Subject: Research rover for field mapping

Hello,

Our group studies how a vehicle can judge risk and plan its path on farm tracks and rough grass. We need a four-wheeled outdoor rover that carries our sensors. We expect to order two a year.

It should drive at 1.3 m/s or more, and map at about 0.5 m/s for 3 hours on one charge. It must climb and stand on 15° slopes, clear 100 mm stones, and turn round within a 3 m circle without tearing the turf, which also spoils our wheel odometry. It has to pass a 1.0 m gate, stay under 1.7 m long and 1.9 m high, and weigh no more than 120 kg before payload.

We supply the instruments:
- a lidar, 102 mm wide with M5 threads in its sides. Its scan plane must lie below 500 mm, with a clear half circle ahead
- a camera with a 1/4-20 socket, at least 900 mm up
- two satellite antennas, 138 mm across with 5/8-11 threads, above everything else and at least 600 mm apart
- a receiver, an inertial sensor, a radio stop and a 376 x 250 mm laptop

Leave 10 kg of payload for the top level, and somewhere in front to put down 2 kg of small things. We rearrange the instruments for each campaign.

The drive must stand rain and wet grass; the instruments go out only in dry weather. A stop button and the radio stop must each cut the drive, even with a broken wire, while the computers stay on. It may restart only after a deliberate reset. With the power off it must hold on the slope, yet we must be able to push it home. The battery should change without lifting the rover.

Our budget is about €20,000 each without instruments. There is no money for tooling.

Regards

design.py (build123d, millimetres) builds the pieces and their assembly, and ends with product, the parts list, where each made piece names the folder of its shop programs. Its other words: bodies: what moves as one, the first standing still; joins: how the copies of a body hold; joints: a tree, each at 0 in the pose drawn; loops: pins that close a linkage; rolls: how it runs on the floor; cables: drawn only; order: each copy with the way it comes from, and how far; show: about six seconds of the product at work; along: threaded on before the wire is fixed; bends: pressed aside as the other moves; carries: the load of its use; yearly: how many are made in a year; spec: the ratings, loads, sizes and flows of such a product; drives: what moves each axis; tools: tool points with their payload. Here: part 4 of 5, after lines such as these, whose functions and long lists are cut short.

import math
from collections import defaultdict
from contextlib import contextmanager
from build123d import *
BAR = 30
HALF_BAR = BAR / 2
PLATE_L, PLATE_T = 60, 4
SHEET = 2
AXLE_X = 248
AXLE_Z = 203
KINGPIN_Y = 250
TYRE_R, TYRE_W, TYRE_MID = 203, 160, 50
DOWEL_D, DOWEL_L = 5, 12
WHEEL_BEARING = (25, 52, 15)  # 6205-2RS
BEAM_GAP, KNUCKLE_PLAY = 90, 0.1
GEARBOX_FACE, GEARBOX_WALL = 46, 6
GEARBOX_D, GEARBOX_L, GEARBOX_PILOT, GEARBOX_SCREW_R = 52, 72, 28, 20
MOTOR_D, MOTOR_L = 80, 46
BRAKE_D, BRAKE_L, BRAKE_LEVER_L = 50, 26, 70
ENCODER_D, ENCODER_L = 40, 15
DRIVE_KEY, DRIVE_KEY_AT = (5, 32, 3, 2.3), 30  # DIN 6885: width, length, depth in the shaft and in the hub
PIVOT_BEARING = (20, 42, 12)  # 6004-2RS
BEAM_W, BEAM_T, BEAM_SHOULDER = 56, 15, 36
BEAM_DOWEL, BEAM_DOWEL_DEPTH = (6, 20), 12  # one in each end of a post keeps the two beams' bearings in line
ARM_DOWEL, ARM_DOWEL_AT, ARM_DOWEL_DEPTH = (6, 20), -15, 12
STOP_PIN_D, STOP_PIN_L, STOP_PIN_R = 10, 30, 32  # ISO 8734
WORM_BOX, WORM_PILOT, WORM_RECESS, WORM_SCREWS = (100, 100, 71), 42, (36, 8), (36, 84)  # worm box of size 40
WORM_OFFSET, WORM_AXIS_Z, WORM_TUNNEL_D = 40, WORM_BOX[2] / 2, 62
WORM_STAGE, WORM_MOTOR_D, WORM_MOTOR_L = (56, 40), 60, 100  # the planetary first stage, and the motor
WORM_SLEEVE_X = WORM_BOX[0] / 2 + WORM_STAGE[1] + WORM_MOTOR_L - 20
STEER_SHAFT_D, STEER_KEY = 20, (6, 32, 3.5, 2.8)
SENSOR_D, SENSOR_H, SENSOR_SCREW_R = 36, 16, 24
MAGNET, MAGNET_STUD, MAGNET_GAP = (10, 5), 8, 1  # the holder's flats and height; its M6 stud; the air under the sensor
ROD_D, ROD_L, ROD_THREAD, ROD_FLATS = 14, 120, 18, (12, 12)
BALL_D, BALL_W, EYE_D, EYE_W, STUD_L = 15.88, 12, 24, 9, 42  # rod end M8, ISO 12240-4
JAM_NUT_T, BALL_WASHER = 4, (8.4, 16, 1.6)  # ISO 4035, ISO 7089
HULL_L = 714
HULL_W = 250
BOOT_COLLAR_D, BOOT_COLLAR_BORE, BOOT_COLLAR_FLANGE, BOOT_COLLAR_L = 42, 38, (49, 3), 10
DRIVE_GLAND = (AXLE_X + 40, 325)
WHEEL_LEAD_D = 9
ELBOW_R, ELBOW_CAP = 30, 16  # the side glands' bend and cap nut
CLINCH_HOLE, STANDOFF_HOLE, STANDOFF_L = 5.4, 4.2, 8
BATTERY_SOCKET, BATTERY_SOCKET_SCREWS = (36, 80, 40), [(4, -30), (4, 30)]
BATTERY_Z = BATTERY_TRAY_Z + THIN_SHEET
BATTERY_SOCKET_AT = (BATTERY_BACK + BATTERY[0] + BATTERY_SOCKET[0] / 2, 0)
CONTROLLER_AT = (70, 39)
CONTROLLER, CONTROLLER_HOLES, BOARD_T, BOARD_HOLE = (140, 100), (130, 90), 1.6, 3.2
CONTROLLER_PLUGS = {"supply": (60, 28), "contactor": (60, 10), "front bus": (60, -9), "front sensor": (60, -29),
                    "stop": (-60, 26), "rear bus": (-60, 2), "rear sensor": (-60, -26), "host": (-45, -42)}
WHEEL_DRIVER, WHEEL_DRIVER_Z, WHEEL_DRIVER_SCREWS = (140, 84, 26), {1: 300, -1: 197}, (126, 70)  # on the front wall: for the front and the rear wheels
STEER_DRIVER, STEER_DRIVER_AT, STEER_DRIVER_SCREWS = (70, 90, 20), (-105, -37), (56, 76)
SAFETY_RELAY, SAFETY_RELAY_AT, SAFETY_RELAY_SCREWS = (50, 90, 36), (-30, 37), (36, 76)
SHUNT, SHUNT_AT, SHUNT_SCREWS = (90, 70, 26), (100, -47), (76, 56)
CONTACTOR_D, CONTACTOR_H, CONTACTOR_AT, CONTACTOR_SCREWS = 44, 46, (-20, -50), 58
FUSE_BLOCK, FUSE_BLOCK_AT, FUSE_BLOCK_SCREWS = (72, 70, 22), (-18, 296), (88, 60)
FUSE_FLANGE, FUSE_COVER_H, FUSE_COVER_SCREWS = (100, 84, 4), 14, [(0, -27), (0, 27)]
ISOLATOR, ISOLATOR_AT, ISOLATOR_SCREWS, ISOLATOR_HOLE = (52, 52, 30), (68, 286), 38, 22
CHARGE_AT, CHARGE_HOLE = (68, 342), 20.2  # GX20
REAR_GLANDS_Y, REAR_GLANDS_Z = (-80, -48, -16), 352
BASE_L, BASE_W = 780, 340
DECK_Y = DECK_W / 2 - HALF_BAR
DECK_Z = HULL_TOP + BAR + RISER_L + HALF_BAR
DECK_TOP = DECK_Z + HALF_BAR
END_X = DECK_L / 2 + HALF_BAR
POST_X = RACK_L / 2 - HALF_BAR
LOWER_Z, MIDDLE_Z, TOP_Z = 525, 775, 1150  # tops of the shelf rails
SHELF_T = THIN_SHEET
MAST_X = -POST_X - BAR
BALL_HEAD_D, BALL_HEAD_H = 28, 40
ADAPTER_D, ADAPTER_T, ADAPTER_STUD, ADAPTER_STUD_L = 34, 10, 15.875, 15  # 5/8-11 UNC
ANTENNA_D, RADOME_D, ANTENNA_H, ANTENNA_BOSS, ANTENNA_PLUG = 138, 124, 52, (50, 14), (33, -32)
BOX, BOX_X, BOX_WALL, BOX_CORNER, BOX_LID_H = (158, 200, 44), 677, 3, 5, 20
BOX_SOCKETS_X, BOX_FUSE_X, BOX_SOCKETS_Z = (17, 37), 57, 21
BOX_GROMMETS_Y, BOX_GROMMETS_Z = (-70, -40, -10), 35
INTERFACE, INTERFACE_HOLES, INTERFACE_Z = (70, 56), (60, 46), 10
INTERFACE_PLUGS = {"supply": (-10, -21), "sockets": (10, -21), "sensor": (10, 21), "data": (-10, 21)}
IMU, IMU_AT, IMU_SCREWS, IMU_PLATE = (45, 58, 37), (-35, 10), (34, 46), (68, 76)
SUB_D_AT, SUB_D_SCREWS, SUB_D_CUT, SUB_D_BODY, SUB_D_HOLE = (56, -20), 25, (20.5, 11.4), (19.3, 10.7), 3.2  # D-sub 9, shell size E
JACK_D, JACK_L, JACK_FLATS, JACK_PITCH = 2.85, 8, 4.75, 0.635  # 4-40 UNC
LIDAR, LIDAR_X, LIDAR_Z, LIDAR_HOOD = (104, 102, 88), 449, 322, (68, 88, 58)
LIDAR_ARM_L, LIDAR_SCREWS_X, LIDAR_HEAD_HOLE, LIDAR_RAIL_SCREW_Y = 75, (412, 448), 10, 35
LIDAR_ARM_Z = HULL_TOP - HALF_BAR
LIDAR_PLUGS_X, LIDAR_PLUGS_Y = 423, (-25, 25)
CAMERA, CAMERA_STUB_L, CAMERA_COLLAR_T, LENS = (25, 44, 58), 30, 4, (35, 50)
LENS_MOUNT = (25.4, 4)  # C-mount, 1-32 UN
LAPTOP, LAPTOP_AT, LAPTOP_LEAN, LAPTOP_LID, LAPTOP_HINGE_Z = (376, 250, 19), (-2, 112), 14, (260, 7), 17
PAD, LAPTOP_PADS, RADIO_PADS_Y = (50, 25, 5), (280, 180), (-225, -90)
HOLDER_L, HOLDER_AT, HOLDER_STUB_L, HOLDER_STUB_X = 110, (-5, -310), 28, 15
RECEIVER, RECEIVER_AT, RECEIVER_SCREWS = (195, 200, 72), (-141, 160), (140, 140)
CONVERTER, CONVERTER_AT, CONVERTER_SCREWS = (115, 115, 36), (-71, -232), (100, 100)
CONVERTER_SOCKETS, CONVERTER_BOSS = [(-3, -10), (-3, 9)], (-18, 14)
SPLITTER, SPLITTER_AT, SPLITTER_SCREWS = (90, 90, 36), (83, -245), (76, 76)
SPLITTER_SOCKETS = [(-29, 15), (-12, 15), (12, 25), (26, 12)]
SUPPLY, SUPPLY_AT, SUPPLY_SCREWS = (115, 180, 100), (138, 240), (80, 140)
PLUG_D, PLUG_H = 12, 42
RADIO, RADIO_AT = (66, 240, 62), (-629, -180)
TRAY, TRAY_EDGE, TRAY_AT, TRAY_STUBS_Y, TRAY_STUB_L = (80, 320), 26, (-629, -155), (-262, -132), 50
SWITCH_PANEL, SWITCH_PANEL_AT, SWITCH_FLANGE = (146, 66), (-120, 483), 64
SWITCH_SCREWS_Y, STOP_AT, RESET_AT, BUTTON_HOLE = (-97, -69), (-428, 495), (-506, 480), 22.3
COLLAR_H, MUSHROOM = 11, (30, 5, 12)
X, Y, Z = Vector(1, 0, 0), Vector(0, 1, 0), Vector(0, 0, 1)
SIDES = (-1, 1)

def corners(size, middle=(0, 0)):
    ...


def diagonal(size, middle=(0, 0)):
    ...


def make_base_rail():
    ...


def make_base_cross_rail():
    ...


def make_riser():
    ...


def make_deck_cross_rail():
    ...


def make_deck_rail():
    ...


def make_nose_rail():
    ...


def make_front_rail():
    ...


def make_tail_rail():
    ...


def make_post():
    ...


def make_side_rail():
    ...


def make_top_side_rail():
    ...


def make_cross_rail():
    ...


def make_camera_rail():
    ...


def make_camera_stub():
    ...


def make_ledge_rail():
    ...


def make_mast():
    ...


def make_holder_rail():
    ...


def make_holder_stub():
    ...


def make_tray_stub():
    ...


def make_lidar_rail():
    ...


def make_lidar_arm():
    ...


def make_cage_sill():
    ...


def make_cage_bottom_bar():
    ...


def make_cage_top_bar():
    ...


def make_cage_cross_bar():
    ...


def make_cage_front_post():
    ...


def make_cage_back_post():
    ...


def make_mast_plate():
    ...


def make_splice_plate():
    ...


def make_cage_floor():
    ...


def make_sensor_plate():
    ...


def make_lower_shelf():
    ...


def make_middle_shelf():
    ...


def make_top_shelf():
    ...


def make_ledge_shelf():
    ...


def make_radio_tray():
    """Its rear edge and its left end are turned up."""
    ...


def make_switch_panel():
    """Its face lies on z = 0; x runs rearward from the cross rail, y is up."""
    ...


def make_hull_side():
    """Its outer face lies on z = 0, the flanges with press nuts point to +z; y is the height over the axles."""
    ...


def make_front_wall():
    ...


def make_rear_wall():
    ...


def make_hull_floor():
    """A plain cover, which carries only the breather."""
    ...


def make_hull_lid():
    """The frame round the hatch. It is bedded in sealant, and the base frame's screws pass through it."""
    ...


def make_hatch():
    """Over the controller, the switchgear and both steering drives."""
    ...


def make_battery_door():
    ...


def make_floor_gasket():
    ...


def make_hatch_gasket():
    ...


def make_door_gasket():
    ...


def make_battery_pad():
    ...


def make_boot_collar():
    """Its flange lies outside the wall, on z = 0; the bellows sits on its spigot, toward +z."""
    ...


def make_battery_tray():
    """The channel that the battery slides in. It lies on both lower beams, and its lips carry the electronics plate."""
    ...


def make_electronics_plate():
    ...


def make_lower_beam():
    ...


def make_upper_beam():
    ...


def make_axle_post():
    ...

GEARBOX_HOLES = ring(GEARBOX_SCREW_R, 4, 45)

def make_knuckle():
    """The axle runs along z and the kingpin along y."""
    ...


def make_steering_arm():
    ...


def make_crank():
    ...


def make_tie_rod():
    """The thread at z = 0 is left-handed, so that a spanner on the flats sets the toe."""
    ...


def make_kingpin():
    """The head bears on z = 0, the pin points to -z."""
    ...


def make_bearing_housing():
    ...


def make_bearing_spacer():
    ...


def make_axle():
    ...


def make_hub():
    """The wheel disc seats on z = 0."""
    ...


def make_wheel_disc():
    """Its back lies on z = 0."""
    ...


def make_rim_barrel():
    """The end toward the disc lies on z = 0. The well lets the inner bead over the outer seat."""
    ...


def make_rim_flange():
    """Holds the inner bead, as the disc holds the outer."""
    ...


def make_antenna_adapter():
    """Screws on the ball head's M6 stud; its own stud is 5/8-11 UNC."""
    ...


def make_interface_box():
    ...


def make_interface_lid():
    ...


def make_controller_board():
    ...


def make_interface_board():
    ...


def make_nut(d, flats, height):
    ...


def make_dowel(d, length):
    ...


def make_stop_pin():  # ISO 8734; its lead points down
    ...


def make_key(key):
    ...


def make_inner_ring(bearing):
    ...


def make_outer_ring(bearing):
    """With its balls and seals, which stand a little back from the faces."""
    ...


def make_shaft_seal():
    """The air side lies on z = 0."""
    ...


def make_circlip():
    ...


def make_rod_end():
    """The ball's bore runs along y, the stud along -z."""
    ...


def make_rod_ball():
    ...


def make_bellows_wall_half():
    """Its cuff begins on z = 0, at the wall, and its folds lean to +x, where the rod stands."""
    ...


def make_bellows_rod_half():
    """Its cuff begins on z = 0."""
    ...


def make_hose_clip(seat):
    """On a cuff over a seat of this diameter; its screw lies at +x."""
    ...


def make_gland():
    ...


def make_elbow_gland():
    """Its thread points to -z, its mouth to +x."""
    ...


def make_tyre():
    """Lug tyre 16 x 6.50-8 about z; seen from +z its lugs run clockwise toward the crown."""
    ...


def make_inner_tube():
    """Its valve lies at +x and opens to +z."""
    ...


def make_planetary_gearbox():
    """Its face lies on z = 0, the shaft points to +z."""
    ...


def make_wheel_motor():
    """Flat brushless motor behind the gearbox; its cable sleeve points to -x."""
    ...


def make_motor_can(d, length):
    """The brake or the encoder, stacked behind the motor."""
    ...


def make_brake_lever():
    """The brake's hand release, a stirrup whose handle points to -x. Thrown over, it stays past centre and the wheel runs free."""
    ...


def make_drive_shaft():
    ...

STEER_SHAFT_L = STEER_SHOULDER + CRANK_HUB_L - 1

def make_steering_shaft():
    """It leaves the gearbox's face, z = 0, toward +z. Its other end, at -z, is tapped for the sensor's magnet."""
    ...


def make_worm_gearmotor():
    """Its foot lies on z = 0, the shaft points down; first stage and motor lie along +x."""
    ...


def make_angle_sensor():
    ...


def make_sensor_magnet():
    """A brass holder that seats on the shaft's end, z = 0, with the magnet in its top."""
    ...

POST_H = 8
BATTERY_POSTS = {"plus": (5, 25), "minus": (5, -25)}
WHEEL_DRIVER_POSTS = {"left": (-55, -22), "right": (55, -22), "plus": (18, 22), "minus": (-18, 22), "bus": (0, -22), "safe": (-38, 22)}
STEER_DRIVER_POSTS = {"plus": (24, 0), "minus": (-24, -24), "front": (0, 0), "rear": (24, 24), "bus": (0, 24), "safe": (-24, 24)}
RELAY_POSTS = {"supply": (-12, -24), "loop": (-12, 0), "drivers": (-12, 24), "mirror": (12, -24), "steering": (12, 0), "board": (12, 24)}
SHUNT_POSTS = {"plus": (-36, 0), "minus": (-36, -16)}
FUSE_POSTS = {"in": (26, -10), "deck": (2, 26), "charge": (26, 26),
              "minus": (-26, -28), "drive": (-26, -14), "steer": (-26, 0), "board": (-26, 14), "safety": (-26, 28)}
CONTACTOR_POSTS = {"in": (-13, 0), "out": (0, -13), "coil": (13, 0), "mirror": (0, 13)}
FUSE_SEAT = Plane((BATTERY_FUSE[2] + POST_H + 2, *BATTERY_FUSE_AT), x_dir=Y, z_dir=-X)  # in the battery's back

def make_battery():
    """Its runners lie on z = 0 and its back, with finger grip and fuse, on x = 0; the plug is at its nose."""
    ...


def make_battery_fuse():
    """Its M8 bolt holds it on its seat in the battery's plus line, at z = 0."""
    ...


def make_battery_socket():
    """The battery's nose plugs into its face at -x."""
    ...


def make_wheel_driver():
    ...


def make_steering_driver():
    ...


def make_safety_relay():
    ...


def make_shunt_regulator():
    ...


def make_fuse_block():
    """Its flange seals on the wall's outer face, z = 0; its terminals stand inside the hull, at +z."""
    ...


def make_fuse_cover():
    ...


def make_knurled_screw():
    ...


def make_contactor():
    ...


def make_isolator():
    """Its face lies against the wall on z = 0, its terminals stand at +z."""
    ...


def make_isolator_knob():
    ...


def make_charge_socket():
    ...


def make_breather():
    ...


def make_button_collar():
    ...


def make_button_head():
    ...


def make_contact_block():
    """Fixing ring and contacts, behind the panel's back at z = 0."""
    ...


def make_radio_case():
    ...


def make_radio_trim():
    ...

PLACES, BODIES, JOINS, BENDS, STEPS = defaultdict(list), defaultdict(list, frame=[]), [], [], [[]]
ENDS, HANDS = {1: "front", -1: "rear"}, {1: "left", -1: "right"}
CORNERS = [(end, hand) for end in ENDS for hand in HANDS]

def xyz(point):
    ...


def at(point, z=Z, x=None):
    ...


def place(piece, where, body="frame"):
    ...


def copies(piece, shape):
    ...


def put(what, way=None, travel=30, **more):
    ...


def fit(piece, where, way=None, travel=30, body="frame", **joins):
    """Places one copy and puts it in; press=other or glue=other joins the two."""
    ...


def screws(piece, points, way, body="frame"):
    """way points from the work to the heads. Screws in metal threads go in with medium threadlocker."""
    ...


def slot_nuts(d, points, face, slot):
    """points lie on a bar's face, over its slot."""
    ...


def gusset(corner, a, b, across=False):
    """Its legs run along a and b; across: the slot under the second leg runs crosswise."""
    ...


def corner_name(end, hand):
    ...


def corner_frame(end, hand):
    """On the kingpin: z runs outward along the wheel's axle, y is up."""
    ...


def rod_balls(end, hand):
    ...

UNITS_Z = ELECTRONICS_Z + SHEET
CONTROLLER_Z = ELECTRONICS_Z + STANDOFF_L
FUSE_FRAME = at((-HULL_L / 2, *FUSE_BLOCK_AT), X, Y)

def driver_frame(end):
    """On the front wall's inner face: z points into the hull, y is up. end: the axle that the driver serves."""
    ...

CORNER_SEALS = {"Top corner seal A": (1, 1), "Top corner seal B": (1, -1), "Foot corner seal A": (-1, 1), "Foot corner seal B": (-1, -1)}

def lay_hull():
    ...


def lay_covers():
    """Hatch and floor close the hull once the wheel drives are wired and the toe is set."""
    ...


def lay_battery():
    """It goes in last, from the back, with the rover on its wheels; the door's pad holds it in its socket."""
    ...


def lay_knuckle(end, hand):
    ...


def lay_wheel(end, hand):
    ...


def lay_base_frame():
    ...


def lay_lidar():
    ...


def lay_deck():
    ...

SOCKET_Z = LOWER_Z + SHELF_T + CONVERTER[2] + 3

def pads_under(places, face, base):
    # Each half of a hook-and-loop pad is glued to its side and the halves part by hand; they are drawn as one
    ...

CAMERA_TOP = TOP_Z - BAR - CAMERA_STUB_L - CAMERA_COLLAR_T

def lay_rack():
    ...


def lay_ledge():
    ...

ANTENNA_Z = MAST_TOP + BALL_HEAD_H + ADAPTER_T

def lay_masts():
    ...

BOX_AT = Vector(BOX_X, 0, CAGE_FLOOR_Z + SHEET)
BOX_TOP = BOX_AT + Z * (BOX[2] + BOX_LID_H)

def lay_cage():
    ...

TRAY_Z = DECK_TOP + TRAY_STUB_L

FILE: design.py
RADIO_Z = TRAY_Z + SHEET + PAD[2]


def lay_tail():
    for y in TRAY_STUBS_Y:
        gusset((-END_X, y + HALF_BAR, DECK_TOP), Y, Z)
    tray = fit("Radio tray", Pos(*TRAY_AT, TRAY_Z), Z, 15)
    screws("Button screw M8x16", [(-END_X, y, TRAY_Z + SHEET) for y in TRAY_STUBS_Y], Z)
    stick = pads_under([(RADIO_AT[0], y) for y in RADIO_PADS_Y], TRAY_Z + SHEET, tray)
    radio = [place(piece, Pos(*RADIO_AT, RADIO_Z)) for piece in ("Radio stop", "Radio trim")]
    put(radio, Z, 40)
    stick(radio[0])
    holes = [Vector(-BASE_L / 2, y, DECK_Z) for y in SWITCH_SCREWS_Y]
    slot_nuts(6, holes, -X, Y)
    fit("Switch panel", at((-BASE_L / 2, *SWITCH_PANEL_AT), Y, -X), -X, 15)
    screws("Button screw M6x12", [hole - X * PLATE_T for hole in holes], -X)
    for name, (x, z) in (("Stop", STOP_AT), ("Reset", RESET_AT)):
        seat = at((x, SWITCH_PANEL_AT[0], z), -Y, X)
        put([place(f"{name} collar", seat), place(f"{name} button", seat * Pos(0, 0, COLLAR_H))], -Y)
        fit(f"{name} contacts", seat * Pos(0, 0, -PLATE_T), Y, 20)


lay_hull()
for corner_signs in CORNERS:
    lay_knuckle(*corner_signs)
lay_covers()
for lay in (lay_base_frame, lay_lidar, lay_deck, lay_rack, lay_ledge, lay_masts, lay_cage, lay_tail):
    lay()
for corner_signs in CORNERS:
    lay_wheel(*corner_signs)
lay_battery()


# ======== Cables

RED, BLACK, GREY, WHITE = "#c0281e plastic", "black rubber", "grey plastic", "white plastic"
GREEN, PURPLE = "#27493a plastic", "#34284a plastic"
LOOSE = 30  # how wide a loose lead bends, in diameters


def cable(d, finish, *run, bend=4.5, loop=()):
    """run: the corners of its way, which are rounded. loop: the (body, point, way) marks that it passes before, on a moving body."""
    points, through = [Vector(p) for p in run], [[body, xyz(point), xyz(way)] for body, point, way in loop]
    legs = [b - a for a, b in zip(points, points[1:])]
    room = [leg.length / (1 if k in (0, len(legs) - 1) else 2) for k, leg in enumerate(legs)]
    marks = [(points[0], legs[0])]
    for k, point in enumerate(points[1:-1]):
        reach = min(bend * d, room[k], room[k + 1]) if legs[k].get_angle(legs[k + 1]) > 0.1 else 0
        marks += [(point - legs[k].normalized() * reach, legs[k]), (point + legs[k + 1].normalized() * reach, legs[k + 1])]
    for point, leg in marks + [(points[-1], legs[-1])]:
        if not through or (point - Vector(through[-1][1])).length > 0.5:
            through.append(["frame", xyz(point), xyz(leg.normalized())])
    return {"d": d, "finish": finish, "through": through}


def post(spot, posts, name, top):
    return Vector(spot[0] + posts[name][0], spot[1] + posts[name][1], top + POST_H)


def rise(point, z):
    """Straight up from a terminal."""
    return [Vector(point), Vector(Vector(point).X, Vector(point).Y, z)]


def drop(point, z):
    return rise(point, z)[::-1]


def fuse(name):
    return (FUSE_FRAME * Pos(*FUSE_POSTS[name], SHEET + FUSE_BLOCK[2] + POST_H)).position


def from_fuse(name, y):
    """Sideways off its post, then forward past the steering drive."""
    return [fuse(name), Vector(fuse(name).X, y, fuse(name).Z), Vector(-190, y, fuse(name).Z)]


def battery(name):
    return post(BATTERY_SOCKET_AT, BATTERY_POSTS, name, BATTERY_Z + BATTERY_SOCKET[2])


def contactor(name):
    return post(CONTACTOR_AT, CONTACTOR_POSTS, name, UNITS_Z + CONTACTOR_H)


def steering_driver(name):
    return post(STEER_DRIVER_AT, STEER_DRIVER_POSTS, name, UNITS_Z + STEER_DRIVER[2])


def relay(name):
    return post(SAFETY_RELAY_AT, RELAY_POSTS, name, UNITS_Z + SAFETY_RELAY[2])


def shunt(name):
    return post(SHUNT_AT, SHUNT_POSTS, name, UNITS_Z + SHUNT[2])


def controller(name):
    return Vector(*CONTROLLER_AT, CONTROLLER_Z + BOARD_T) + Vector(CONTROLLER_PLUGS[name])


def wheel_driver(end, name):
    return (driver_frame(end) * Pos(*WHEEL_DRIVER_POSTS[name], WHEEL_DRIVER[2] + POST_H)).position


def rear_gland(k, inside=45, outside=55):
    return [(x - HULL_L / 2, REAR_GLANDS_Y[k], REAR_GLANDS_Z) for x in (inside, 0, -outside)]


def bridge(a, b, z):
    """From one terminal up, across and down to another."""
    return [*rise(a, z), *drop(b, z)]


def power_cables():
    """The long ones lie in the ducts between the battery tray and the side walls."""
    feed, switched = [Vector(SHEET + ISOLATOR[2] + POST_H - HULL_L / 2, ISOLATOR_AT[0] + s * 13, ISOLATOR_AT[1]) for s in (1, -1)]
    plus, minus, wall = battery("plus"), battery("minus"), wheel_driver(-1, "plus").X
    charge = Vector(16 - HULL_L / 2, *CHARGE_AT)
    return [
        cable(8, RED, plus, (plus.X, 90, plus.Z), (feed.X, 90, plus.Z), feed, bend=3.2),
        cable(8, RED, switched, fuse("in")),
        cable(8, RED, *from_fuse("drive", -72), (-120, -74, 282), (-70, CONTACTOR_AT[1], contactor("in").Z), contactor("in"), bend=3.2),
        cable(8, RED, contactor("out"), (CONTACTOR_AT[0], -113, contactor("out").Z), (-10, -113, 186), (170, -91, 186), (wall, -91, 190), (wall, -18, 190), wheel_driver(-1, "plus"), bend=3.2),
        cable(8, BLACK, minus, (235, minus.Y, minus.Z), (266, 18, 188), (wall, 18, 188), wheel_driver(-1, "minus"), bend=3.2),
        *[cable(6, colour, wheel_driver(-1, pole), wheel_driver(1, pole)) for colour, pole in ((RED, "plus"), (BLACK, "minus"))],
        cable(6, BLACK, minus, (minus.X, -90, minus.Z), (fuse("minus").X, -90, minus.Z), (fuse("minus").X, -90, fuse("minus").Z), fuse("minus"), bend=3.2),
        cable(5, RED, *rise(contactor("out"), 302), (-60, -66, 302), *drop(steering_driver("plus"), 302)),
        cable(5, BLACK, *from_fuse("steer", -64), *drop(steering_driver("minus"), fuse("steer").Z)),
        cable(4, RED, shunt("plus"), shunt("plus") - X * 30, contactor("out") + X * 26, contactor("out")),
        cable(4, BLACK, shunt("minus"), (40, -84, shunt("minus").Z), (-110, -90, steering_driver("minus").Z), steering_driver("minus")),
        cable(5, GREY, charge, charge + X * 18, *drop(fuse("charge"), CHARGE_AT[1])),
    ]


def control_cables():
    bus, safe = wheel_driver(1, "bus"), wheel_driver(1, "safe")
    runs = [
        cable(4, GREY, *from_fuse("board", -70), (-60, -80, 335), (40, -20, 358), *drop(controller("supply"), 358)),
        cable(4, GREY, *from_fuse("safety", -62), (-90, -45, 326), *drop(relay("supply"), 326)),
        cable(4, GREY, *rise(controller("contactor"), 346), (30, -10, 346), *drop(contactor("coil"), 346)),
        cable(4, GREY, *bridge(relay("mirror"), contactor("mirror"), 296)),
        cable(4, GREY, *bridge(relay("board"), controller("stop"), 290)),
        cable(4, GREY, *rise(relay("steering"), 310), (-50, -2, 310), (-100, 0, 272), *drop(steering_driver("safe"), 272)),
        cable(5, GREY, *rise(relay("drivers"), 322), (40, 84, 322), (200, 68, 322), (safe.X, 68, safe.Z), safe),
        cable(5, GREY, safe, wheel_driver(-1, "safe")),
        cable(4, GREY, *rise(controller("front bus"), 292), (190, 60, 292), (306, 60, 292), (306, 0, bus.Z), bus, bend=3.5),
        cable(4, GREY, bus, wheel_driver(-1, "bus")),
        cable(4, GREY, *rise(controller("rear bus"), 268), (-2, -20, 266), (-85, -22, 256), steering_driver("bus")),
    ]
    worm_z = AXLE_Z + BEAM_GAP / 2 + BEAM_T + WORM_AXIS_Z
    for end in ENDS:
        worm = Vector(end * (AXLE_X - WORM_SLEEVE_X), -end * (WORM_OFFSET - WORM_MOTOR_D / 2 - 5), worm_z)
        onward = [worm + Y * 28, (25, 5, 318), (-40, -22, 318)] if end > 0 else []
        runs.append(cable(6, BLACK, worm, *onward, *drop(steering_driver(ENDS[end]), 318 if end > 0 else worm_z)))
        sensor = Vector(end * AXLE_X, end * (SENSOR_D / 2 + 6), AXLE_Z + BEAM_GAP / 2 + BEAM_T + WORM_BOX[2] + SENSOR_H / 2)
        runs.append(cable(4, GREY, sensor, sensor + Y * end * 16, sensor + Vector(-end * 60, end * 16), *drop(controller(f"{ENDS[end]} sensor"), sensor.Z)))
    return runs


def wheel_cables():
    """Each swings in a half loop between the motor's sleeve and the elbow's mouth, which both point to the rover's end."""
    runs = []
    for end, hand in CORNERS:
        sleeve = Vector(end * (AXLE_X + MOTOR_D / 2 + 6), hand * (KINGPIN_Y + GEARBOX_FACE - GEARBOX_L - MOTOR_L / 2), AXLE_Z)
        gland, terminal = Vector(end * DRIVE_GLAND[0], hand * HULL_W / 2, DRIVE_GLAND[1]), wheel_driver(end, HANDS[hand])
        elbow = gland + Y * hand * ELBOW_R
        mouth = elbow + X * end * (ELBOW_R + ELBOW_CAP)
        loop = [(f"{corner_name(end, hand)} knuckle", point, end * X) for point in (sleeve, (mouth.X, sleeve.Y, sleeve.Z))]
        inside = [(-296, hand * 101, 172), (terminal.X, hand * 101, 172)] if end < 0 else [(terminal.X, hand * 86, terminal.Z)]
        runs.append(cable(WHEEL_LEAD_D, BLACK, mouth, elbow, gland - Y * hand * 36, *inside, terminal, bend=ELBOW_R / WHEEL_LEAD_D, loop=loop))
    return runs


def plug_top(spot, sockets, k):
    return Vector(spot[0] + sockets[k][0], spot[1] + sockets[k][1], SOCKET_Z + PLUG_H)


def deck_cables():
    shelf_z, laptop_z = LOWER_Z + SHELF_T, TOP_Z + SHELF_T + PAD[2] + LAPTOP[2] / 2
    converter = [plug_top(CONVERTER_AT, CONVERTER_SOCKETS, k) for k in range(2)]
    splitter = [plug_top(SPLITTER_AT, SPLITTER_SOCKETS, k) for k in range(4)]
    strip = [Vector(SUPPLY_AT[0] - SUPPLY[0] / 2 - 12, SUPPLY_AT[1] + y, shelf_z + 30) for y in (-28, -14, 0, 14, 28)]
    laptop = [Vector(LAPTOP_AT[0] + s * LAPTOP[0] / 2, LAPTOP_AT[1] + y, laptop_z) for s, y in ((-1, -90), (-1, 20), (-1, 60), (1, -60), (1, -20), (1, 20), (-1, -85), (-1, 95))]
    receiver = [Vector(RECEIVER_AT[0] + 3 - RECEIVER[0] / 2, RECEIVER_AT[1] + y, MIDDLE_Z + 36) for y in (-45, -15, 15, 45)]
    box = [BOX_AT + Vector(x, y, BOX_GROMMETS_Z) for y in BOX_GROMMETS_Y for x in (-BOX[0] / 2 - 45, -BOX[0] / 2 + 35)]
    board = {name: BOX_AT + Vector(x, y, INTERFACE_Z + BOARD_T) for name, (x, y) in INTERFACE_PLUGS.items()}
    sockets = [BOX_AT + Vector(x, 16 - BOX[1] / 2, BOX_SOCKETS_Z) for x in BOX_SOCKETS_X]
    fuse_holder = BOX_AT + Vector(BOX_FUSE_X, 24 - BOX[1] / 2, BOX_SOCKETS_Z)
    lidar = [Vector(LIDAR_PLUGS_X, y, LIDAR_Z - 48) for y in LIDAR_PLUGS_Y]
    stop, reset = [Vector(x, SWITCH_PANEL_AT[0] + PLATE_T + 45, z) for x, z in (STOP_AT, RESET_AT)]
    radio = Vector(RADIO_AT[0], RADIO_AT[1] + RADIO[1] / 2 + 58, RADIO_Z + RADIO[2] / 2)
    unit = Vector(CONVERTER_AT[0] - CONVERTER[0] / 2, CONVERTER_AT[1], shelf_z + 14)
    tap = Vector(SPLITTER_AT[0], SPLITTER_AT[1] + SPLITTER[1] / 2, shelf_z + 14)
    coil = [(-615 + x, -197 + y, 503 + 1.6 * k) for k, (x, y) in enumerate([(-34, -105), (46, -105), (46, 125), (-34, 125)] * 4)]
    runs = [
        cable(6, BLACK, *rise(fuse("deck"), REAR_GLANDS_Z), rear_gland(2)[-1],
              (-425, 20, 440), (-425, 60, 545), (-250, 150, 531), strip[2] - X * 60, strip[2]),
        cable(6, BLACK, *rise(relay("loop"), REAR_GLANDS_Z), (-200, REAR_GLANDS_Y[1], REAR_GLANDS_Z), *rear_gland(1)[1:], (-440, -30, 420), stop + Vector(0, 40, -8), stop - Z * 8),
        cable(5, BLACK, stop + Z * 8, stop + Vector(0, 30, 8), reset + Vector(0, 30, 8), reset + Z * 8),
        cable(6, WHITE, reset - Z * 8, reset + Vector(0, 40, -8), (-560, -40, 500), (-649, -60, 501), *coil, (-660, 30, 540), radio + Y * 45, radio, bend=7),
        cable(5, BLACK, *rise(controller("host"), 364), (-80, REAR_GLANDS_Y[0], 362), *rear_gland(0), (-470, -20, 400), (-470, 200, 560), (-350, 300, 700), (-340, 316, 900),
              (-340, 316, 1185), (-290, 220, 1170), laptop[2] - X * 50, laptop[2], bend=LOOSE),
        cable(4, RED, strip[0], strip[0] - X * 40, (-40, 100, 531), (-300, -80, 531), (-300, -200, 531), unit - X * 60, unit, bend=LOOSE),
        cable(4, BLACK, strip[1], strip[1] - X * 55, (-60, 90, 580), (-250, -60, 560), (-240, -170, 545), unit + Vector(-50, 20, 0), unit + Y * 20, bend=LOOSE),
        cable(4, RED, strip[3], strip[3] - X * 30, (20, 150, 600), (120, -120, 560), (140, -190, 600), *drop(splitter[2], 640), bend=LOOSE),
        cable(4, BLACK, strip[4], strip[4] - X * 45, (10, 150, 640), (60, -100, 600), *drop(splitter[1], 645), bend=LOOSE),
        cable(4, RED, *rise(converter[0], 638), (-20, -160, 540), (-140, -60, 640), (-270, -50, 630), (-275, -120, 535), (-165, -135, 560), (-200, -168, 532),
              (-345, -170, 532), (-350, -300, 620), (-345, -320, 900), (-350, -300, 1175), (-220, -200, 1192), (-120, -190, 1186), (-260, -40, 1165),
              laptop[0] - X * 45, laptop[0], bend=LOOSE),
        cable(4, BLACK, *rise(converter[1], 636), (-130, -130, 545), (-346, -150, 538), (-346, -290, 620), (-340, -312, 900), (-344, -290, 1180), (-300, -240, 1178), (-280, -60, 1158),
              laptop[6] - X * 55, laptop[6], bend=LOOSE),
        cable(4, BLACK, tap, tap + Y * 50, (-120, -100, 570), (-170, 50, 565), (-345, 50, 660), (-370, 200, 740), (-340, 130, 815), receiver[0] - X * 45, receiver[0], bend=LOOSE),
        cable(4, BLACK, receiver[3], receiver[3] - X * 45, (-338, 306, 860), (-338, 306, 1180), (-280, 230, 1164), laptop[7] - X * 45, laptop[7], bend=10),
        cable(4, RED, *rise(splitter[3], 632), (140, -215, 620), (145, -200, 558), (320, -200, 542), (440, -190, 530), box[0], box[1], fuse_holder + Vector(-30, 30, 12), fuse_holder + Y * 25, fuse_holder, bend=LOOSE),
        cable(2.5, RED, fuse_holder + Vector(6, -6, 0), fuse_holder + Vector(16, -6, 0), fuse_holder + Vector(12, 45, 10), *drop(board["supply"] - X * 2.5, 558)),
        *[cable(2.5, colour, socket, socket + Y * 20, *drop(board["sockets"] + X * shift, 556)) for colour, socket, shift in zip((RED, BLACK), sockets, (-2.5, 2.5))],
        cable(4, BLACK, *rise(splitter[0], 640), (150, -120, 600), (170, -80, 531), (340, -60, 533), (385, -60, 650), (440, -50, 565), box[2], box[3], *drop(board["supply"] + X * 2.5, 562), bend=LOOSE),
        cable(4, PURPLE, *rise(board["data"], 562), box[5], box[4], (535, -60, 515), (535, -185, 499), (405, -185, 503), (410, -200, 450), (310, -190, 440), (300, 200, 440), (-345, 322, 452),
              (-345, 322, 560), (-348, 322, 800), (-347, 322, 990), (-347, 315, 1190), (0, 290, 1158), (250, 290, 1158), laptop[5] + X * 64, laptop[5], bend=10),
        cable(3, GREY, *rise(board["sensor"], 565), BOX_TOP + Vector(*SUB_D_AT, -28), BOX_TOP + Vector(*SUB_D_AT, -10)),
        cable(3, GREY, BOX_TOP + Vector(*SUB_D_AT, 10), BOX_TOP + Vector(*SUB_D_AT, 22), BOX_TOP + Vector(20, 10, 22), BOX_TOP + Vector(IMU_AT[0] + IMU[0] / 2, IMU_AT[1], 16)),
        cable(6, BLACK, *rise(lidar[0], 222), (400, -110, 222), (405, -115, 440), (410, -110, 545), (250, -215, 540), (SPLITTER_AT[0] + SPLITTER[0] / 2, SPLITTER_AT[1], shelf_z + 14), bend=7),
        cable(6, GREEN, *rise(lidar[1], 222), (400, 110, 222), (405, 115, 440), (400, 115, 530), (345, 320, 560), (345, 330, 690), (290, 335, 700), (-335, 330, 700), (-345, 320, 800),
              (-337, 326, 990), (-337, 326, 1185), (-280, 150, 1170), laptop[1] - X * 50, laptop[1], bend=10),
        cable(4, BLACK, (POST_X - CAMERA[0] / 2, 0, CAMERA_TOP - 20), (POST_X - 50, 0, CAMERA_TOP - 20), (280, 60, 1108), (350, 80, 1100), (345, 80, 1175), laptop[3] + X * 50, laptop[3], bend=8),
    ]
    x, y = HOLDER_AT  # a loose tie over the holder
    runs.append(cable(1.2, WHITE, (x - 52, y, TOP_Z + SHELF_T + BAR), (HOLDER_STUB_X - 30, y, TOP_Z + 68), (HOLDER_STUB_X + 22, y, TOP_Z + 66), (x + 52, y, TOP_Z + SHELF_T + BAR), bend=LOOSE))
    for hand, socket in zip(HANDS, receiver[2:0:-1]):
        plug = Vector(MAST_X + ANTENNA_PLUG[0], hand * DECK_Y + ANTENNA_PLUG[1], ANTENNA_Z - 4)
        mast = Vector(MAST_X, hand * (DECK_Y - HALF_BAR - 8), 0)
        runs.append(cable(3, GREY, *(rise(plug, 1612) + [(-314, -332, 1590)] if hand < 0 else rise(plug, 1540)), mast + Z * (1560 if hand < 0 else 1330), mast + Z * 1130, (-360, hand * 320, 960),
                          (-345, hand * 250, 830), socket - X * 50, socket, bend=LOOSE))
    return runs


# ======== Pieces

PITCH = {3: 0.5, 4: 0.7, 5: 0.8, 6: 1, 8: 1.25}  # ISO 261, coarse
PROFILE, BILLET, SHEET_METAL = "aluminium 6063-T6", "aluminium 6061-T6", "aluminium 5052-H32"
HULL_GREY, BOX_GREY, LIDAR_BEIGE = "#8d9190 paint", "#b4b9b8 plastic", "#d9d5bd paint"


def made(material, finish, *names):
    return {name: {"folder": name.lower().replace(" ", "_"), "material": material, "finish": finish} for name in names}


def bought(name, material, finish, grams, *threads, **more):
    return {"bought": name, "material": material, "finish": finish, "grams": grams, **({"threads": sum(threads, [])} if threads else {}), **more}


def thread(d, z_from, z_to, places=((0, 0),), male=False, pitch=None, **more):
    return [{"male": male, "d": d, "pitch": pitch or PITCH[d], "from": xyz((x, y, z_from)), "to": xyz((x, y, z_to)), **more} for x, y in places]


def screw_pieces(kind, standard):
    return {name: {"bought": f"{standard} {name.split()[-1]}", "finish": "stainless steel"} for name in sorted(PLACES) if name.startswith(kind)}


def ball_bearing(name, number, sizes, grams):
    what = f"sealed deep groove ball bearing {number}, {sizes[0]} x {sizes[1]} x {sizes[2]}"
    return {f"{name} {which} ring": bought(what, "bearing steel 100Cr6", "steel", weight) for which, weight in zip(("inner", "outer"), grams)}


def push_button(name, what, colour):
    return {f"{name} collar": bought(what, "zinc", "black plastic", 25, thread(22, 0, -16, male=True, pitch=1.5)),
            f"{name} button": bought(what, "PA6", colour, 8),
            f"{name} contacts": bought(what, "PA6", "black plastic", 30, thread(22, 0, -14, pitch=1.5))}


WHEEL_DRIVE = ("planetary gear motor 52 mm, 43:1, with 80 mm brushless motor 24 V 200 W, 3000 rpm, thermistor, 1024-line encoder "
               "and 0.5 N m spring brake 24 V 7 W with latching hand release, IP65")
STEER_DRIVE = "worm gear motor size 40, 24 V 100 W, 3000 rpm, planetary stage 5:1 and worm 60:1, self-locking"
ROD_END = "rod end bearing ISO 12240-4, M8 stud, ball bore 8"
LEFT_ROD_END = "rod end bearing ISO 12240-4, M8 left-hand stud, ball bore 8"
GAITER = "rubber bellows CR, cuffs 14 and 42, stroke 55"
FUSE_PANEL = "sealed panel fuse block 32 V with cover and return bar: fuses 100 A, 10 A, 10 A, 3 A and 2 A, IP66"
BREATHER = "breather drain plug M12 x 1.5 with seal and lock nut, IP66"
JACK = "D-sub jack post 4-40 UNC x 8 with nut"
GLAND = "polyamide gland M16 x 1.5 with lock nut, for cable of 5 to 10 mm"
ELBOW_GLAND = "polyamide gland M16 x 1.5 with swept 90 degree elbow and lock nut, for cable of 5 to 10 mm"
SCREW_SEAL = "bonded seal M4, 4.9 x 8.6 x 1, nitrile"
CHARGER = "charge socket GX20, 2 female poles, 10 A, IP65"
SWITCH = "battery isolator switch 48 V 200 A, IP66"
SCANNER = "2D lidar, 270 degrees, 50 m, 10.8 to 30 V 8 W, Ethernet, IP67"
COMPUTER = "laptop 15.6 inch, 19 V 45 W"
GNSS = "satellite receiver with two antenna inputs, 9 to 36 V 5 W"
RADIO_STOP = "radio emergency stop receiver 24 V 2 W, two safety relay outputs, IP65"
SOCKET = "insulated panel socket for 4 mm plugs, 16 A"
FUSE = "panel fuse holder with fuse 5 x 20, 1 A"
ROUND_CORNER = "round three-way corner connector with cover for profile 30"
AIR_TYRE = "lug tyre 16 x 6.50-8, 4 ply, with inner tube and bent valve"
LIDAR_THREADS = [{"male": False, "d": 5, "pitch": PITCH[5], "from": [x - LIDAR_X, s * LIDAR[1] / 2, LIDAR_ARM_Z - LIDAR_Z],
                  "to": [x - LIDAR_X, s * (LIDAR[1] / 2 - 11), LIDAR_ARM_Z - LIDAR_Z]} for x in LIDAR_SCREWS_X for s in SIDES]
LENS_THREAD = [{"male": False, "d": LENS_MOUNT[0], "pitch": 0.794, "from": [CAMERA[0] / 2, 0, -CAMERA[2] / 2], "to": [CAMERA[0] / 2 - LENS_MOUNT[1] - 2, 0, -CAMERA[2] / 2]}]

PIECES = {
    **made(PROFILE, "aluminium", "Base rail", "Base cross rail", "Riser", "Deck cross rail", "Deck rail", "Nose rail", "Front rail", "Tail rail",
           "Post", "Side rail", "Top side rail", "Cross rail", "Camera rail", "Camera stub", "Ledge rail", "Mast", "Holder rail", "Holder stub",
           "Tray stub", "Lidar rail", "Lidar arm", "Cage sill", "Cage bottom bar", "Cage top bar", "Cage cross bar", "Cage front post", "Cage back post"),
    **made(SHEET_METAL, "aluminium", "Lower shelf", "Middle shelf", "Top shelf", "Ledge shelf", "Radio tray", "Switch panel", "Cage floor",
           "Sensor plate", "Battery tray", "Electronics plate"),
    **made(SHEET_METAL, HULL_GREY, "Hull side", "Front wall", "Rear wall", "Hull floor", "Hull lid", "Hatch", "Battery door", "Splice plate"),
    **made("foam", "black rubber", "Floor gasket", "Hatch gasket", "Door gasket", "Battery pad"),
    **made(BILLET, "aluminium", "Upper beam", "Lower beam", "Axle post", "Knuckle", "Steering arm", "Bearing housing", "Bearing spacer",
           "Hub", "Wheel disc", "Rim barrel", "Rim flange", "Tie rod", "Boot collar", "Mast plate"),
    **made(BILLET, "black anodised aluminium", "Antenna adapter"),
    **made("steel C45", "zinc steel", "Axle", "Kingpin", "Crank"),
    **made("PA12", BOX_GREY, "Interface box", "Interface lid"),
    **made("FR4", "green", "Controller board", "Interface board"),

    "Tyre": bought(AIR_TYRE, "rubber", "#38332f rubber", 2600),
    "Inner tube": bought(AIR_TYRE, "rubber", "black rubber", 350),
    "Wheel gearbox": bought(WHEEL_DRIVE, "steel", "steel", 700, thread(4, 0, -10, GEARBOX_HOLES)),
    "Wheel motor": bought(WHEEL_DRIVE, "steel", "black paint", 800),
    "Wheel brake": bought(WHEEL_DRIVE, "steel", "black paint", 190),
    "Brake lever": bought(WHEEL_DRIVE, "steel", RED, 30),
    "Wheel encoder": bought(WHEEL_DRIVE, "PA6", "black plastic", 40),
    "Drive shaft": bought(WHEEL_DRIVE, "alloy steel 42CrMo4", "steel", 100),
    "Steering gearmotor": bought(STEER_DRIVE, "aluminium A380", "grey paint", 2900, thread(6, 0, 14, corners(WORM_SCREWS)),
                                 thread(4, WORM_BOX[2], WORM_BOX[2] - 8, [(s * SENSOR_SCREW_R, 0) for s in SIDES])),
    "Steering shaft": bought(STEER_DRIVE, "alloy steel 42CrMo4", "steel", 240, thread(8, STEER_SHAFT_L, STEER_SHAFT_L - 20),
                             thread(6, 0.1 - WORM_BOX[2], 0.1 - WORM_BOX[2] + MAGNET_STUD + 4)),
    "Angle sensor": bought("magnetic angle sensor, 12 bit absolute, 5 V", "PA6", "black plastic", 35),
    "Sensor magnet": bought("diametric magnet 6 x 2.5 in a brass holder with M6 stud", "brass C360", "brass", 5, thread(6, 0, -MAGNET_STUD, male=True)),
    **ball_bearing("Wheel bearing", "6205-2RS", WHEEL_BEARING, (35, 93)),
    **ball_bearing("Pivot bearing", "6004-2RS", PIVOT_BEARING, (20, 49)),
    "Shaft seal": bought("rotary shaft seal 30 x 47 x 7, type AS, nbr", "rubber", "black rubber", 15.8),
    "Circlip": bought("shaft circlip DIN 471 25 x 1.2, groove 23.9 x 1.3", "spring steel", "blackened steel", 1.8, flexible=True),
    "Drive key": bought("parallel key DIN6885 A 5 x 5 x 32, steel C45", "steel C45", "steel", 6.1),
    "Steering key": bought("parallel key DIN6885 A 6 x 6 x 32, steel C45", "steel C45", "steel", 8.7),
    "Rod end": bought(ROD_END, "mild steel", "zinc steel", 21.7, thread(8, -17, -STUD_L, male=True)),
    "Rod ball": bought(ROD_END, "bearing steel 100Cr6", "chrome", 10.3),
    "Left-hand rod end": bought(LEFT_ROD_END, "mild steel", "zinc steel", 21.7, thread(8, -17, -STUD_L, male=True, hand="left")),
    "Left-hand rod ball": bought(LEFT_ROD_END, "bearing steel 100Cr6", "chrome", 10.3),
    "Left-hand jam nut M8": bought("thin nut ISO 4035 M8, left-hand", "mild steel", "zinc steel", 3, thread(8, 0, JAM_NUT_T, hand="left")),
    "Bellows wall half": bought(GAITER, "rubber CR", "black rubber", 15),
    "Bellows rod half": bought(GAITER, "rubber CR", "black rubber", 7),
    "Wide clip": bought("worm-drive hose clip 32 to 50, band 6", "stainless steel 304", "stainless steel", 7),
    "Narrow clip": bought("worm-drive hose clip 11 to 19, band 6", "stainless steel 304", "stainless steel", 4),
    "Stop pin": bought(f"hardened dowel pin {STOP_PIN_D} m6 x {STOP_PIN_L}, steel, ISO 8734", "hardened steel, 60 HRC", "ground steel", 18.5),
    "Arm dowel": {"bought": f"ISO2338 {ARM_DOWEL[0]}x{ARM_DOWEL[1]}"},
    "Beam dowel": {"bought": f"ISO2338 {BEAM_DOWEL[0]}x{BEAM_DOWEL[1]}"},
    "Hub dowel": {"bought": f"ISO2338 {DOWEL_D}x{DOWEL_L}"},

    "Battery": bought("slide-in LiFePO4 battery 25.6 V 30 Ah, 100 A, 150 A for 10 s, with protection board and thermistor", "ABS", "black plastic", 6200,
                      [{"male": False, "d": 8, "pitch": PITCH[8], "from": xyz(FUSE_SEAT.origin), "to": xyz(FUSE_SEAT.origin + X * 14)}]),
    "Battery fuse": bought("battery terminal fuse 58 V 125 A, with M8 bolt and cap", "brass C360", RED, 45, thread(8, 0, -10, male=True)),
    "Battery socket": bought("blind-mate battery socket, 2 poles 150 A, floating contacts", "PA6", "black plastic", 140, thread(4, 0, 10, BATTERY_SOCKET_SCREWS)),
    "Isolator": bought(SWITCH, "PA6", "black plastic", 110, thread(4, 0, 10, corners((ISOLATOR_SCREWS, ISOLATOR_SCREWS)))),
    "Isolator knob": bought(SWITCH, "PA6", RED, 12),
    "Fuse block": bought(FUSE_PANEL, "PA6", "black plastic", 190, thread(4, -FUSE_FLANGE[2], 10 - FUSE_FLANGE[2], FUSE_COVER_SCREWS)),
    "Fuse cover": bought(FUSE_PANEL, "PC", "black plastic", 30),
    "Knurled screw": bought("captive knurled screw M4 x 20", "stainless steel 303", "stainless steel", 7, thread(4, -FUSE_COVER_H + 4, -FUSE_COVER_H - 6, male=True)),
    "Contactor": bought("DC contactor 150 A with mirror contact, coil 24 V 4 W", "PA6", "black plastic", 220),
    "Safety relay": bought("two-channel safety relay 24 V 3 W with monitored reset, cross-fault detection and feedback loop, 3 NO 6 A", "PA6", "#f2c40c plastic", 160),
    "Shunt regulator": bought("shunt regulator 30 V with its resistor, 50 W, 600 W for 2 s", "aluminium 6063-T6", "black anodised aluminium", 200),
    "Wheel driver": bought("brushless motor driver 24 V, 2 x 20 A, with safe torque off, separately fed brake outputs, encoder and thermistor inputs and CAN",
                           "aluminium 6063-T6", "black anodised aluminium", 340, thread(4, 0, 10, corners(WHEEL_DRIVER_SCREWS))),
    "Steering driver": bought("DC motor driver 24 V, 2 x 12 A, with safe torque off and CAN", "aluminium 6063-T6", "black anodised aluminium", 130),
    "Breather": bought(BREATHER, "PA6", "black plastic", 3, thread(12, 0, -8, male=True, pitch=1.5)),

    "Breather nut": bought(BREATHER, "PA6", "black plastic", 0.6, thread(12, 0, 4, pitch=1.5)),
    "Charge socket": bought(CHARGER, "zinc", "chrome", 18, thread(20, 0, -16, male=True, pitch=1)),
    "Charge socket nut": bought(CHARGER, "zinc", "chrome", 4, thread(20, 0, 3, pitch=1)),
    "Cable gland": bought(GLAND, "PA6", "black plastic", 6, thread(16, 0, -7, male=True, pitch=1.5)),
    "Gland nut": bought(GLAND, "PA6", "black plastic", 1.2, thread(16, 0, 5, pitch=1.5)),
    "Elbow gland": bought(ELBOW_GLAND, "PA6", "black plastic", 11, thread(16, 0, -7, male=True, pitch=1.5)),
    "Elbow gland nut": bought(ELBOW_GLAND, "PA6", "black plastic", 1.2, thread(16, 0, 5, pitch=1.5)),
    **push_button("Stop", "latching emergency stop for a 22 mm hole, 30 mm mushroom, 2 NC, 6 A", RED),
    **push_button("Reset", "mushroom push button 22 mm, 30 mm head, 1 NO", "#f0d820 plastic"),
    "Radio stop": bought(RADIO_STOP, "ABS", "#f2c40c plastic", 420),
    "Radio trim": bought(RADIO_STOP, "TPE", "black plastic", 80),

    "Lidar": bought(SCANNER, "aluminium A380", LIDAR_BEIGE, 880, LIDAR_THREADS),
    "Lidar hood": bought(SCANNER, "PC", "black plastic", 120),
    "Lidar plugs": bought(SCANNER, "PA6", "black plastic", 100),
    "Camera": bought("USB camera 5 V 2 W, C-mount, 1/4-20 socket", "aluminium 6061-T6", "black paint", 90, thread(6.35, 0, -8, pitch=1.27), LENS_THREAD),
    "Lens": bought("C-mount lens 8 mm", "aluminium 6061-T6", "black paint", 85, thread(LENS_MOUNT[0], 0, -LENS_MOUNT[1], male=True, pitch=0.794)),
    "Thread adapter": bought("thread adapter M8 to 1/4-20", "stainless steel 303", "stainless steel", 20, thread(6.35, 0, -6, male=True, pitch=1.27),
                             thread(8, CAMERA_COLLAR_T, CAMERA_COLLAR_T + 10, male=True)),
    "Antenna": bought("satellite antenna L1/L2, 5/8-11 mount, TNC", "ASA", "white plastic", 380, thread(ADAPTER_STUD, 0, ADAPTER_STUD_L + 3, pitch=2.309)),
    "Ball head": bought("miniature ball head, M8 and M6 studs", "aluminium 6061-T6", "black paint", 60, thread(8, 0, -14, male=True),
                        thread(6, BALL_HEAD_H, BALL_HEAD_H + 10, male=True)),
    "Laptop base": bought(COMPUTER, "PC-ABS", "#2b2b2b plastic", 1450),
    "Laptop lid": bought(COMPUTER, "PC-ABS", "#2b2b2b plastic", 550),
    "Laptop sleeve": bought("neoprene laptop sleeve 15.6 inch", "rubber CR", "#1c1c1c fabric", 250),
    "Receiver": bought(GNSS, "aluminium 6063-T6", "#d8dadc paint", 1100, thread(4, 0, 10, corners(RECEIVER_SCREWS))),
    "Receiver bumper": bought(GNSS, "TPE", "#2c3560 plastic", 90),
    "Receiver foot": bought(GNSS, "PA6", WHITE, 14),
    "Cable saddle": bought("self-adhesive cable saddle 56 x 20", "PA6", WHITE, 8),
    "Instrument supply": bought("enclosed DC converter 24 V to 12 V, 150 W", "aluminium 5052-H32", "#77766f paint", 950, thread(4, 0, 10, corners(SUPPLY_SCREWS))),
    "Converter": bought("DC converter 12 V to 19 V, 65 W, in die-cast case with 4 mm sockets", "aluminium A380", "aluminium", 380, thread(4, 0, 10, diagonal(CONVERTER_SCREWS))),
    "Splitter": bought("12 V distribution box, 10 A, die-cast, with 4 mm sockets", "aluminium A380", "aluminium", 230, thread(4, 0, 10, diagonal(SPLITTER_SCREWS))),
    "Red plug": bought("4 mm plug 16 A, red", "brass C360", RED, 7),
    "Black plug": bought("4 mm plug 16 A, black", "brass C360", "black plastic", 7),
    "Inertial sensor": bought("inertial sensor 5 V 0.6 W, RS-232", "aluminium 6061-T6", "#b8231c paint", 70, thread(3, 0, 10, corners(IMU_SCREWS))),
    "D-sub socket": bought("D-sub socket, 9 poles", "mild steel", "zinc steel", 8),
    "Jack post": bought(JACK, "brass C360", "nickel", 1, thread(JACK_D, 0, -JACK_L, male=True, pitch=JACK_PITCH)),
    "Jack nut": bought(JACK, "brass C360", "nickel", 0.2, thread(JACK_D, 0, 1.6, pitch=JACK_PITCH)),
    "Red socket": bought(SOCKET, "brass C360", RED, 4, thread(8, 0, -16, male=True, pitch=0.75)),
    "Black socket": bought(SOCKET, "brass C360", "black plastic", 4, thread(8, 0, -16, male=True, pitch=0.75)),
    "Socket nut": bought(SOCKET, "brass C360", "nickel", 0.8, thread(8, 0, 2.5, pitch=0.75)),
    "Fuse holder": bought(FUSE, "PA6", "black plastic", 7, thread(12, 0, -12, male=True, pitch=1)),
    "Fuse holder nut": bought(FUSE, "PA6", "black plastic", 0.5, thread(12, 0, 3, pitch=1)),
    "Grommet": bought("rubber grommet for hole 12, wall 3", "rubber", "black rubber", 1),
    "Blind grommet": bought("closed rubber grommet for hole 8, wall 2", "rubber", "black rubber", 0.3),
    **{name: bought("silicone seam sealant", "silicone", "#8d9190 rubber", 2) for name in (*CORNER_SEALS, "Beam seal")},
    "Gasket spacer": bought("aluminium round spacer M4 x 2, plain, outside 8", "aluminium 6061-T6", "aluminium", 0.2),
    "Pad": bought("self-adhesive hook-and-loop pad 50 x 25", "PA6", "black plastic", 2),

    **{f"Hammer nut M{d}": bought(f"hammer nut for profile 30, slot 8, M{d}, steel", "mild steel", "zinc steel", 3.2, thread(d, 1.6, -4.2)) for d in (5, 6)},
    **{f"Gusset M{d}": bought(f"die-cast corner bracket 28 x 28 for profile 30, holes for M{d}", "aluminium A380", "aluminium", 18) for d in (6, 8)},
    "Corner cube": bought("three-way cube connector for profile 30", "aluminium A380", "aluminium", 38),
    "Cube cap": bought("cap for cube connector 30", "PA6", "black plastic", 1),
    "Round corner": bought(ROUND_CORNER, "aluminium A380", "aluminium", 20),
    "Corner cover": bought(ROUND_CORNER, "PA6", "#c9c9c9 plastic", 3),
    "End cap": bought("end cap for profile 30 x 30", "PA6", "black plastic", 2.4),
    **screw_pieces("Button screw", "ISO7380"), **screw_pieces("Cap screw", "ISO4762"), **screw_pieces("Countersunk screw", "ISO10642"),
    **screw_pieces("Set screw", "ISO4026"), **screw_pieces("Tapping screw", "TAPPING"),
    "Bonded seal ring": bought(SCREW_SEAL, "mild steel", "zinc steel", 0.23),
    "Bonded seal lip": bought(SCREW_SEAL, "rubber", "black rubber", 0.02),
    "Plain washer M8": {"bought": "ISO7089 M8"},
    "Jam nut M8": {"bought": "ISO4035 M8"},
    "Lock nut M8": {"bought": "ISO7040 M8"},
    **{f"Washer M{d}": bought(f"thick washer DIN 6340 M{d}", "steel C45", "zinc steel", grams) for d, grams in ((6, 4.6), (8, 11))},
    "Press nut M4": {"bought": "CLINCH M4"},
    "Standoff": {"bought": f"STANDOFF M3x{STANDOFF_L}"},
    "Insert M3": {"bought": "INSERT M3x6"},
}


def copy_on(piece, body):
    return next(copy for copy in BODIES[body] if copy.rsplit("-", 1)[0] == piece)


def hinge(body, on, point, axis, **more):
    return {"name": body.replace("crank", "steering").replace("knuckle", "pivot"), "type": "hinge", "on": on, "moves": body, "at": xyz(point), "axis": xyz(axis), **more}


def corner_joints(end, hand):
    name, kingpin = corner_name(end, hand), corner_frame(end, hand).position
    return [hinge(f"{name} rod", f"{ENDS[end]} crank", rod_balls(end, hand)[0], Z),
            hinge(f"{name} knuckle", "frame", kingpin, Z),
            hinge(f"{name} wheel", f"{name} knuckle", kingpin + Y * hand * TYRE_MID, Y)]


NAMES = [corner_name(*signs) for signs in CORNERS]


if __name__ == "__main__":
    assembly = Compound(children=[
        *copies("Base rail", make_base_rail()),  # Base rail
        *copies("Base cross rail", make_base_cross_rail()),  # Base cross rail
        *copies("Riser", make_riser()),  # Riser
        *copies("Deck cross rail", make_deck_cross_rail()),  # Deck cross rail
        *copies("Deck rail", make_deck_rail()),  # Deck rail
        *copies("Nose rail", make_nose_rail()),  # Nose rail
        *copies("Front rail", make_front_rail()),  # Front rail
        *copies("Tail rail", make_tail_rail()),  # Tail rail
        *copies("Post", make_post()),  # Post
        *copies("Side rail", make_side_rail()),  # Side rail
        *copies("Top side rail", make_top_side_rail()),  # Top side rail
        *copies("Cross rail", make_cross_rail()),  # Cross rail
        *copies("Camera rail", make_camera_rail()),  # Camera rail
        *copies("Camera stub", make_camera_stub()),  # Camera stub
        *copies("Ledge rail", make_ledge_rail()),  # Ledge rail
        *copies("Mast", make_mast()),  # Mast
        *copies("Holder rail", make_holder_rail()),  # Holder rail
        *copies("Holder stub", make_holder_stub()),  # Holder stub
        *copies("Tray stub", make_tray_stub()),  # Tray stub
        *copies("Lidar rail", make_lidar_rail()),  # Lidar rail
        *copies("Lidar arm", make_lidar_arm()),  # Lidar arm
        *copies("Cage sill", make_cage_sill()),  # Cage sill
        *copies("Cage bottom bar", make_cage_bottom_bar()),  # Cage bottom bar
        *copies("Cage top bar", make_cage_top_bar()),  # Cage top bar
        *copies("Cage cross bar", make_cage_cross_bar()),  # Cage cross bar
        *copies("Cage front post", make_cage_front_post()),  # Cage front post
        *copies("Cage back post", make_cage_back_post()),  # Cage back post
        *copies("Lower shelf", make_lower_shelf()),  # Lower shelf
        *copies("Middle shelf", make_middle_shelf()),  # Middle shelf
        *copies("Top shelf", make_top_shelf()),  # Top shelf
        *copies("Ledge shelf", make_ledge_shelf()),  # Ledge shelf
        *copies("Radio tray", make_radio_tray()),  # Radio tray
        *copies("Switch panel", make_switch_panel()),  # Switch panel
        *copies("Cage floor", make_cage_floor()),  # Cage floor
        *copies("Sensor plate", make_sensor_plate()),  # Sensor plate
        *copies("Battery tray", make_battery_tray()),  # Battery tray
        *copies("Electronics plate", make_electronics_plate()),  # Electronics plate
        *copies("Hull side", make_hull_side()),  # Hull side
        *copies("Front wall", make_front_wall()),  # Front wall
        *copies("Rear wall", make_rear_wall()),  # Rear wall
        *copies("Hull floor", make_hull_floor()),  # Hull floor
        *copies("Hull lid", make_hull_lid()),  # Hull lid
        *copies("Hatch", make_hatch()),  # Hatch
        *copies("Battery door", make_battery_door()),  # Battery door
        *copies("Splice plate", make_splice_plate()),  # Splice plate
        *copies("Floor gasket", make_floor_gasket()),  # Floor gasket
        *copies("Hatch gasket", make_hatch_gasket()),  # Hatch gasket
        *copies("Door gasket", make_door_gasket()),  # Door gasket
        *copies("Battery pad", make_battery_pad()),  # Battery pad
        *copies("Upper beam", make_upper_beam()),  # Upper beam
        *copies("Lower beam", make_lower_beam()),  # Lower beam
        *copies("Axle post", make_axle_post()),  # Axle post
        *copies("Knuckle", make_knuckle()),  # Knuckle
        *copies("Steering arm", make_steering_arm()),  # Steering arm
        *copies("Bearing housing", make_bearing_housing()),  # Bearing housing
        *copies("Bearing spacer", make_bearing_spacer()),  # Bearing spacer
        *copies("Hub", make_hub()),  # Hub
        *copies("Wheel disc", make_wheel_disc()),  # Wheel disc
        *copies("Rim barrel", make_rim_barrel()),  # Rim barrel
        *copies("Rim flange", make_rim_flange()),  # Rim flange
        *copies("Tie rod", make_tie_rod()),  # Tie rod
        *copies("Boot collar", make_boot_collar()),  # Boot collar
        *copies("Mast plate", make_mast_plate()),  # Mast plate
        *copies("Antenna adapter", make_antenna_adapter()),  # Antenna adapter
        *copies("Axle", make_axle()),  # Axle
        *copies("Kingpin", make_kingpin()),  # Kingpin
        *copies("Crank", make_crank()),  # Crank
        *copies("Interface box", make_interface_box()),  # Interface box
        *copies("Interface lid", make_interface_lid()),  # Interface lid
        *copies("Controller board", make_controller_board()),  # Controller board
        *copies("Interface board", make_interface_board()),  # Interface board
        *copies("Tyre", make_tyre()),  # Tyre
        *copies("Inner tube", make_inner_tube()),  # Inner tube
        *copies("Wheel gearbox", make_planetary_gearbox()),  # Wheel gearbox
        *copies("Wheel motor", make_wheel_motor()),  # Wheel motor
        *copies("Wheel brake", make_motor_can(BRAKE_D, BRAKE_L)),  # Wheel brake
        *copies("Brake lever", make_brake_lever()),  # Brake lever
        *copies("Wheel encoder", make_motor_can(ENCODER_D, ENCODER_L)),  # Wheel encoder
        *copies("Drive shaft", make_drive_shaft()),  # Drive shaft
        *copies("Steering gearmotor", make_worm_gearmotor()),  # Steering gearmotor
        *copies("Steering shaft", make_steering_shaft()),  # Steering shaft
        *copies("Angle sensor", make_angle_sensor()),  # Angle sensor
        *copies("Sensor magnet", make_sensor_magnet()),  # Sensor magnet
        *copies("Wheel bearing inner ring", make_inner_ring(WHEEL_BEARING)),  # Wheel bearing inner ring
        *copies("Wheel bearing outer ring", make_outer_ring(WHEEL_BEARING)),  # Wheel bearing outer ring
        *copies("Pivot bearing inner ring", make_inner_ring(PIVOT_BEARING)),  # Pivot bearing inner ring
        *copies("Pivot bearing outer ring", make_outer_ring(PIVOT_BEARING)),  # Pivot bearing outer ring
        *copies("Shaft seal", make_shaft_seal()),  # Shaft seal
        *copies("Circlip", make_circlip()),  # Circlip
        *copies("Drive key", make_key(DRIVE_KEY)),  # Drive key
        *copies("Steering key", make_key(STEER_KEY)),  # Steering key
        *copies("Rod end", make_rod_end()),  # Rod end
        *copies("Rod ball", make_rod_ball()),  # Rod ball
        *copies("Left-hand rod end", make_rod_end()),  # Left-hand rod end
        *copies("Left-hand rod ball", make_rod_ball()),  # Left-hand rod ball
        *copies("Left-hand jam nut M8", make_nut(8, 13, JAM_NUT_T)),  # Left-hand jam nut M8
        *copies("Bellows wall half", make_bellows_wall_half()),  # Bellows wall half
        *copies("Bellows rod half", make_bellows_rod_half()),  # Bellows rod half
        *copies("Wide clip", make_hose_clip(BOOT_COLLAR_D)),  # Wide clip
        *copies("Narrow clip", make_hose_clip(ROD_D)),  # Narrow clip
        *copies("Stop pin", make_stop_pin()),  # Stop pin
        *copies("Arm dowel", make_dowel(*ARM_DOWEL)),  # Arm dowel
        *copies("Beam dowel", make_dowel(*BEAM_DOWEL)),  # Beam dowel
        *copies("Hub dowel", make_dowel(DOWEL_D, DOWEL_L)),  # Hub dowel
        *copies("Battery", make_battery()),  # Battery
        *copies("Battery fuse", make_battery_fuse()),  # Battery fuse
        *copies("Battery socket", make_battery_socket()),  # Battery socket
        *copies("Isolator", make_isolator()),  # Isolator
        *copies("Isolator knob", make_isolator_knob()),  # Isolator knob
        *copies("Fuse block", make_fuse_block()),  # Fuse block
        *copies("Fuse cover", make_fuse_cover()),  # Fuse cover
        *copies("Knurled screw", make_knurled_screw()),  # Knurled screw
        *copies("Contactor", make_contactor()),  # Contactor
        *copies("Safety relay", make_safety_relay()),  # Safety relay
        *copies("Shunt regulator", make_shunt_regulator()),  # Shunt regulator
        *copies("Wheel driver", make_wheel_driver()),  # Wheel driver
        *copies("Steering driver", make_steering_driver()),  # Steering driver
        *copies("Breather", make_breather()),  # Breather
        *copies("Breather nut", make_nut(12, 17, 4)),  # Breather nut
        *copies("Charge socket", make_charge_socket()),  # Charge socket
        *copies("Charge socket nut", make_nut(20, 24, 3)),  # Charge socket nut
        *copies("Cable gland", make_gland()),  # Cable gland
        *copies("Gland nut", make_nut(16, 22, 5)),  # Gland nut
        *copies("Elbow gland", make_elbow_gland()),  # Elbow gland
        *copies("Elbow gland nut", make_nut(16, 22, 5)),  # Elbow gland nut
        *copies("Stop collar", make_button_collar()),  # Stop collar
        *copies("Stop button", make_button_head()),  # Stop button
        *copies("Stop contacts", make_contact_block()),  # Stop contacts
        *copies("Reset collar", make_button_collar()),  # Reset collar
        *copies("Reset button", make_button_head()),  # Reset button
        *copies("Reset contacts", make_contact_block()),  # Reset contacts
        *copies("Radio stop", make_radio_case()),  # Radio stop
        *copies("Radio trim", make_radio_trim()),  # Radio trim
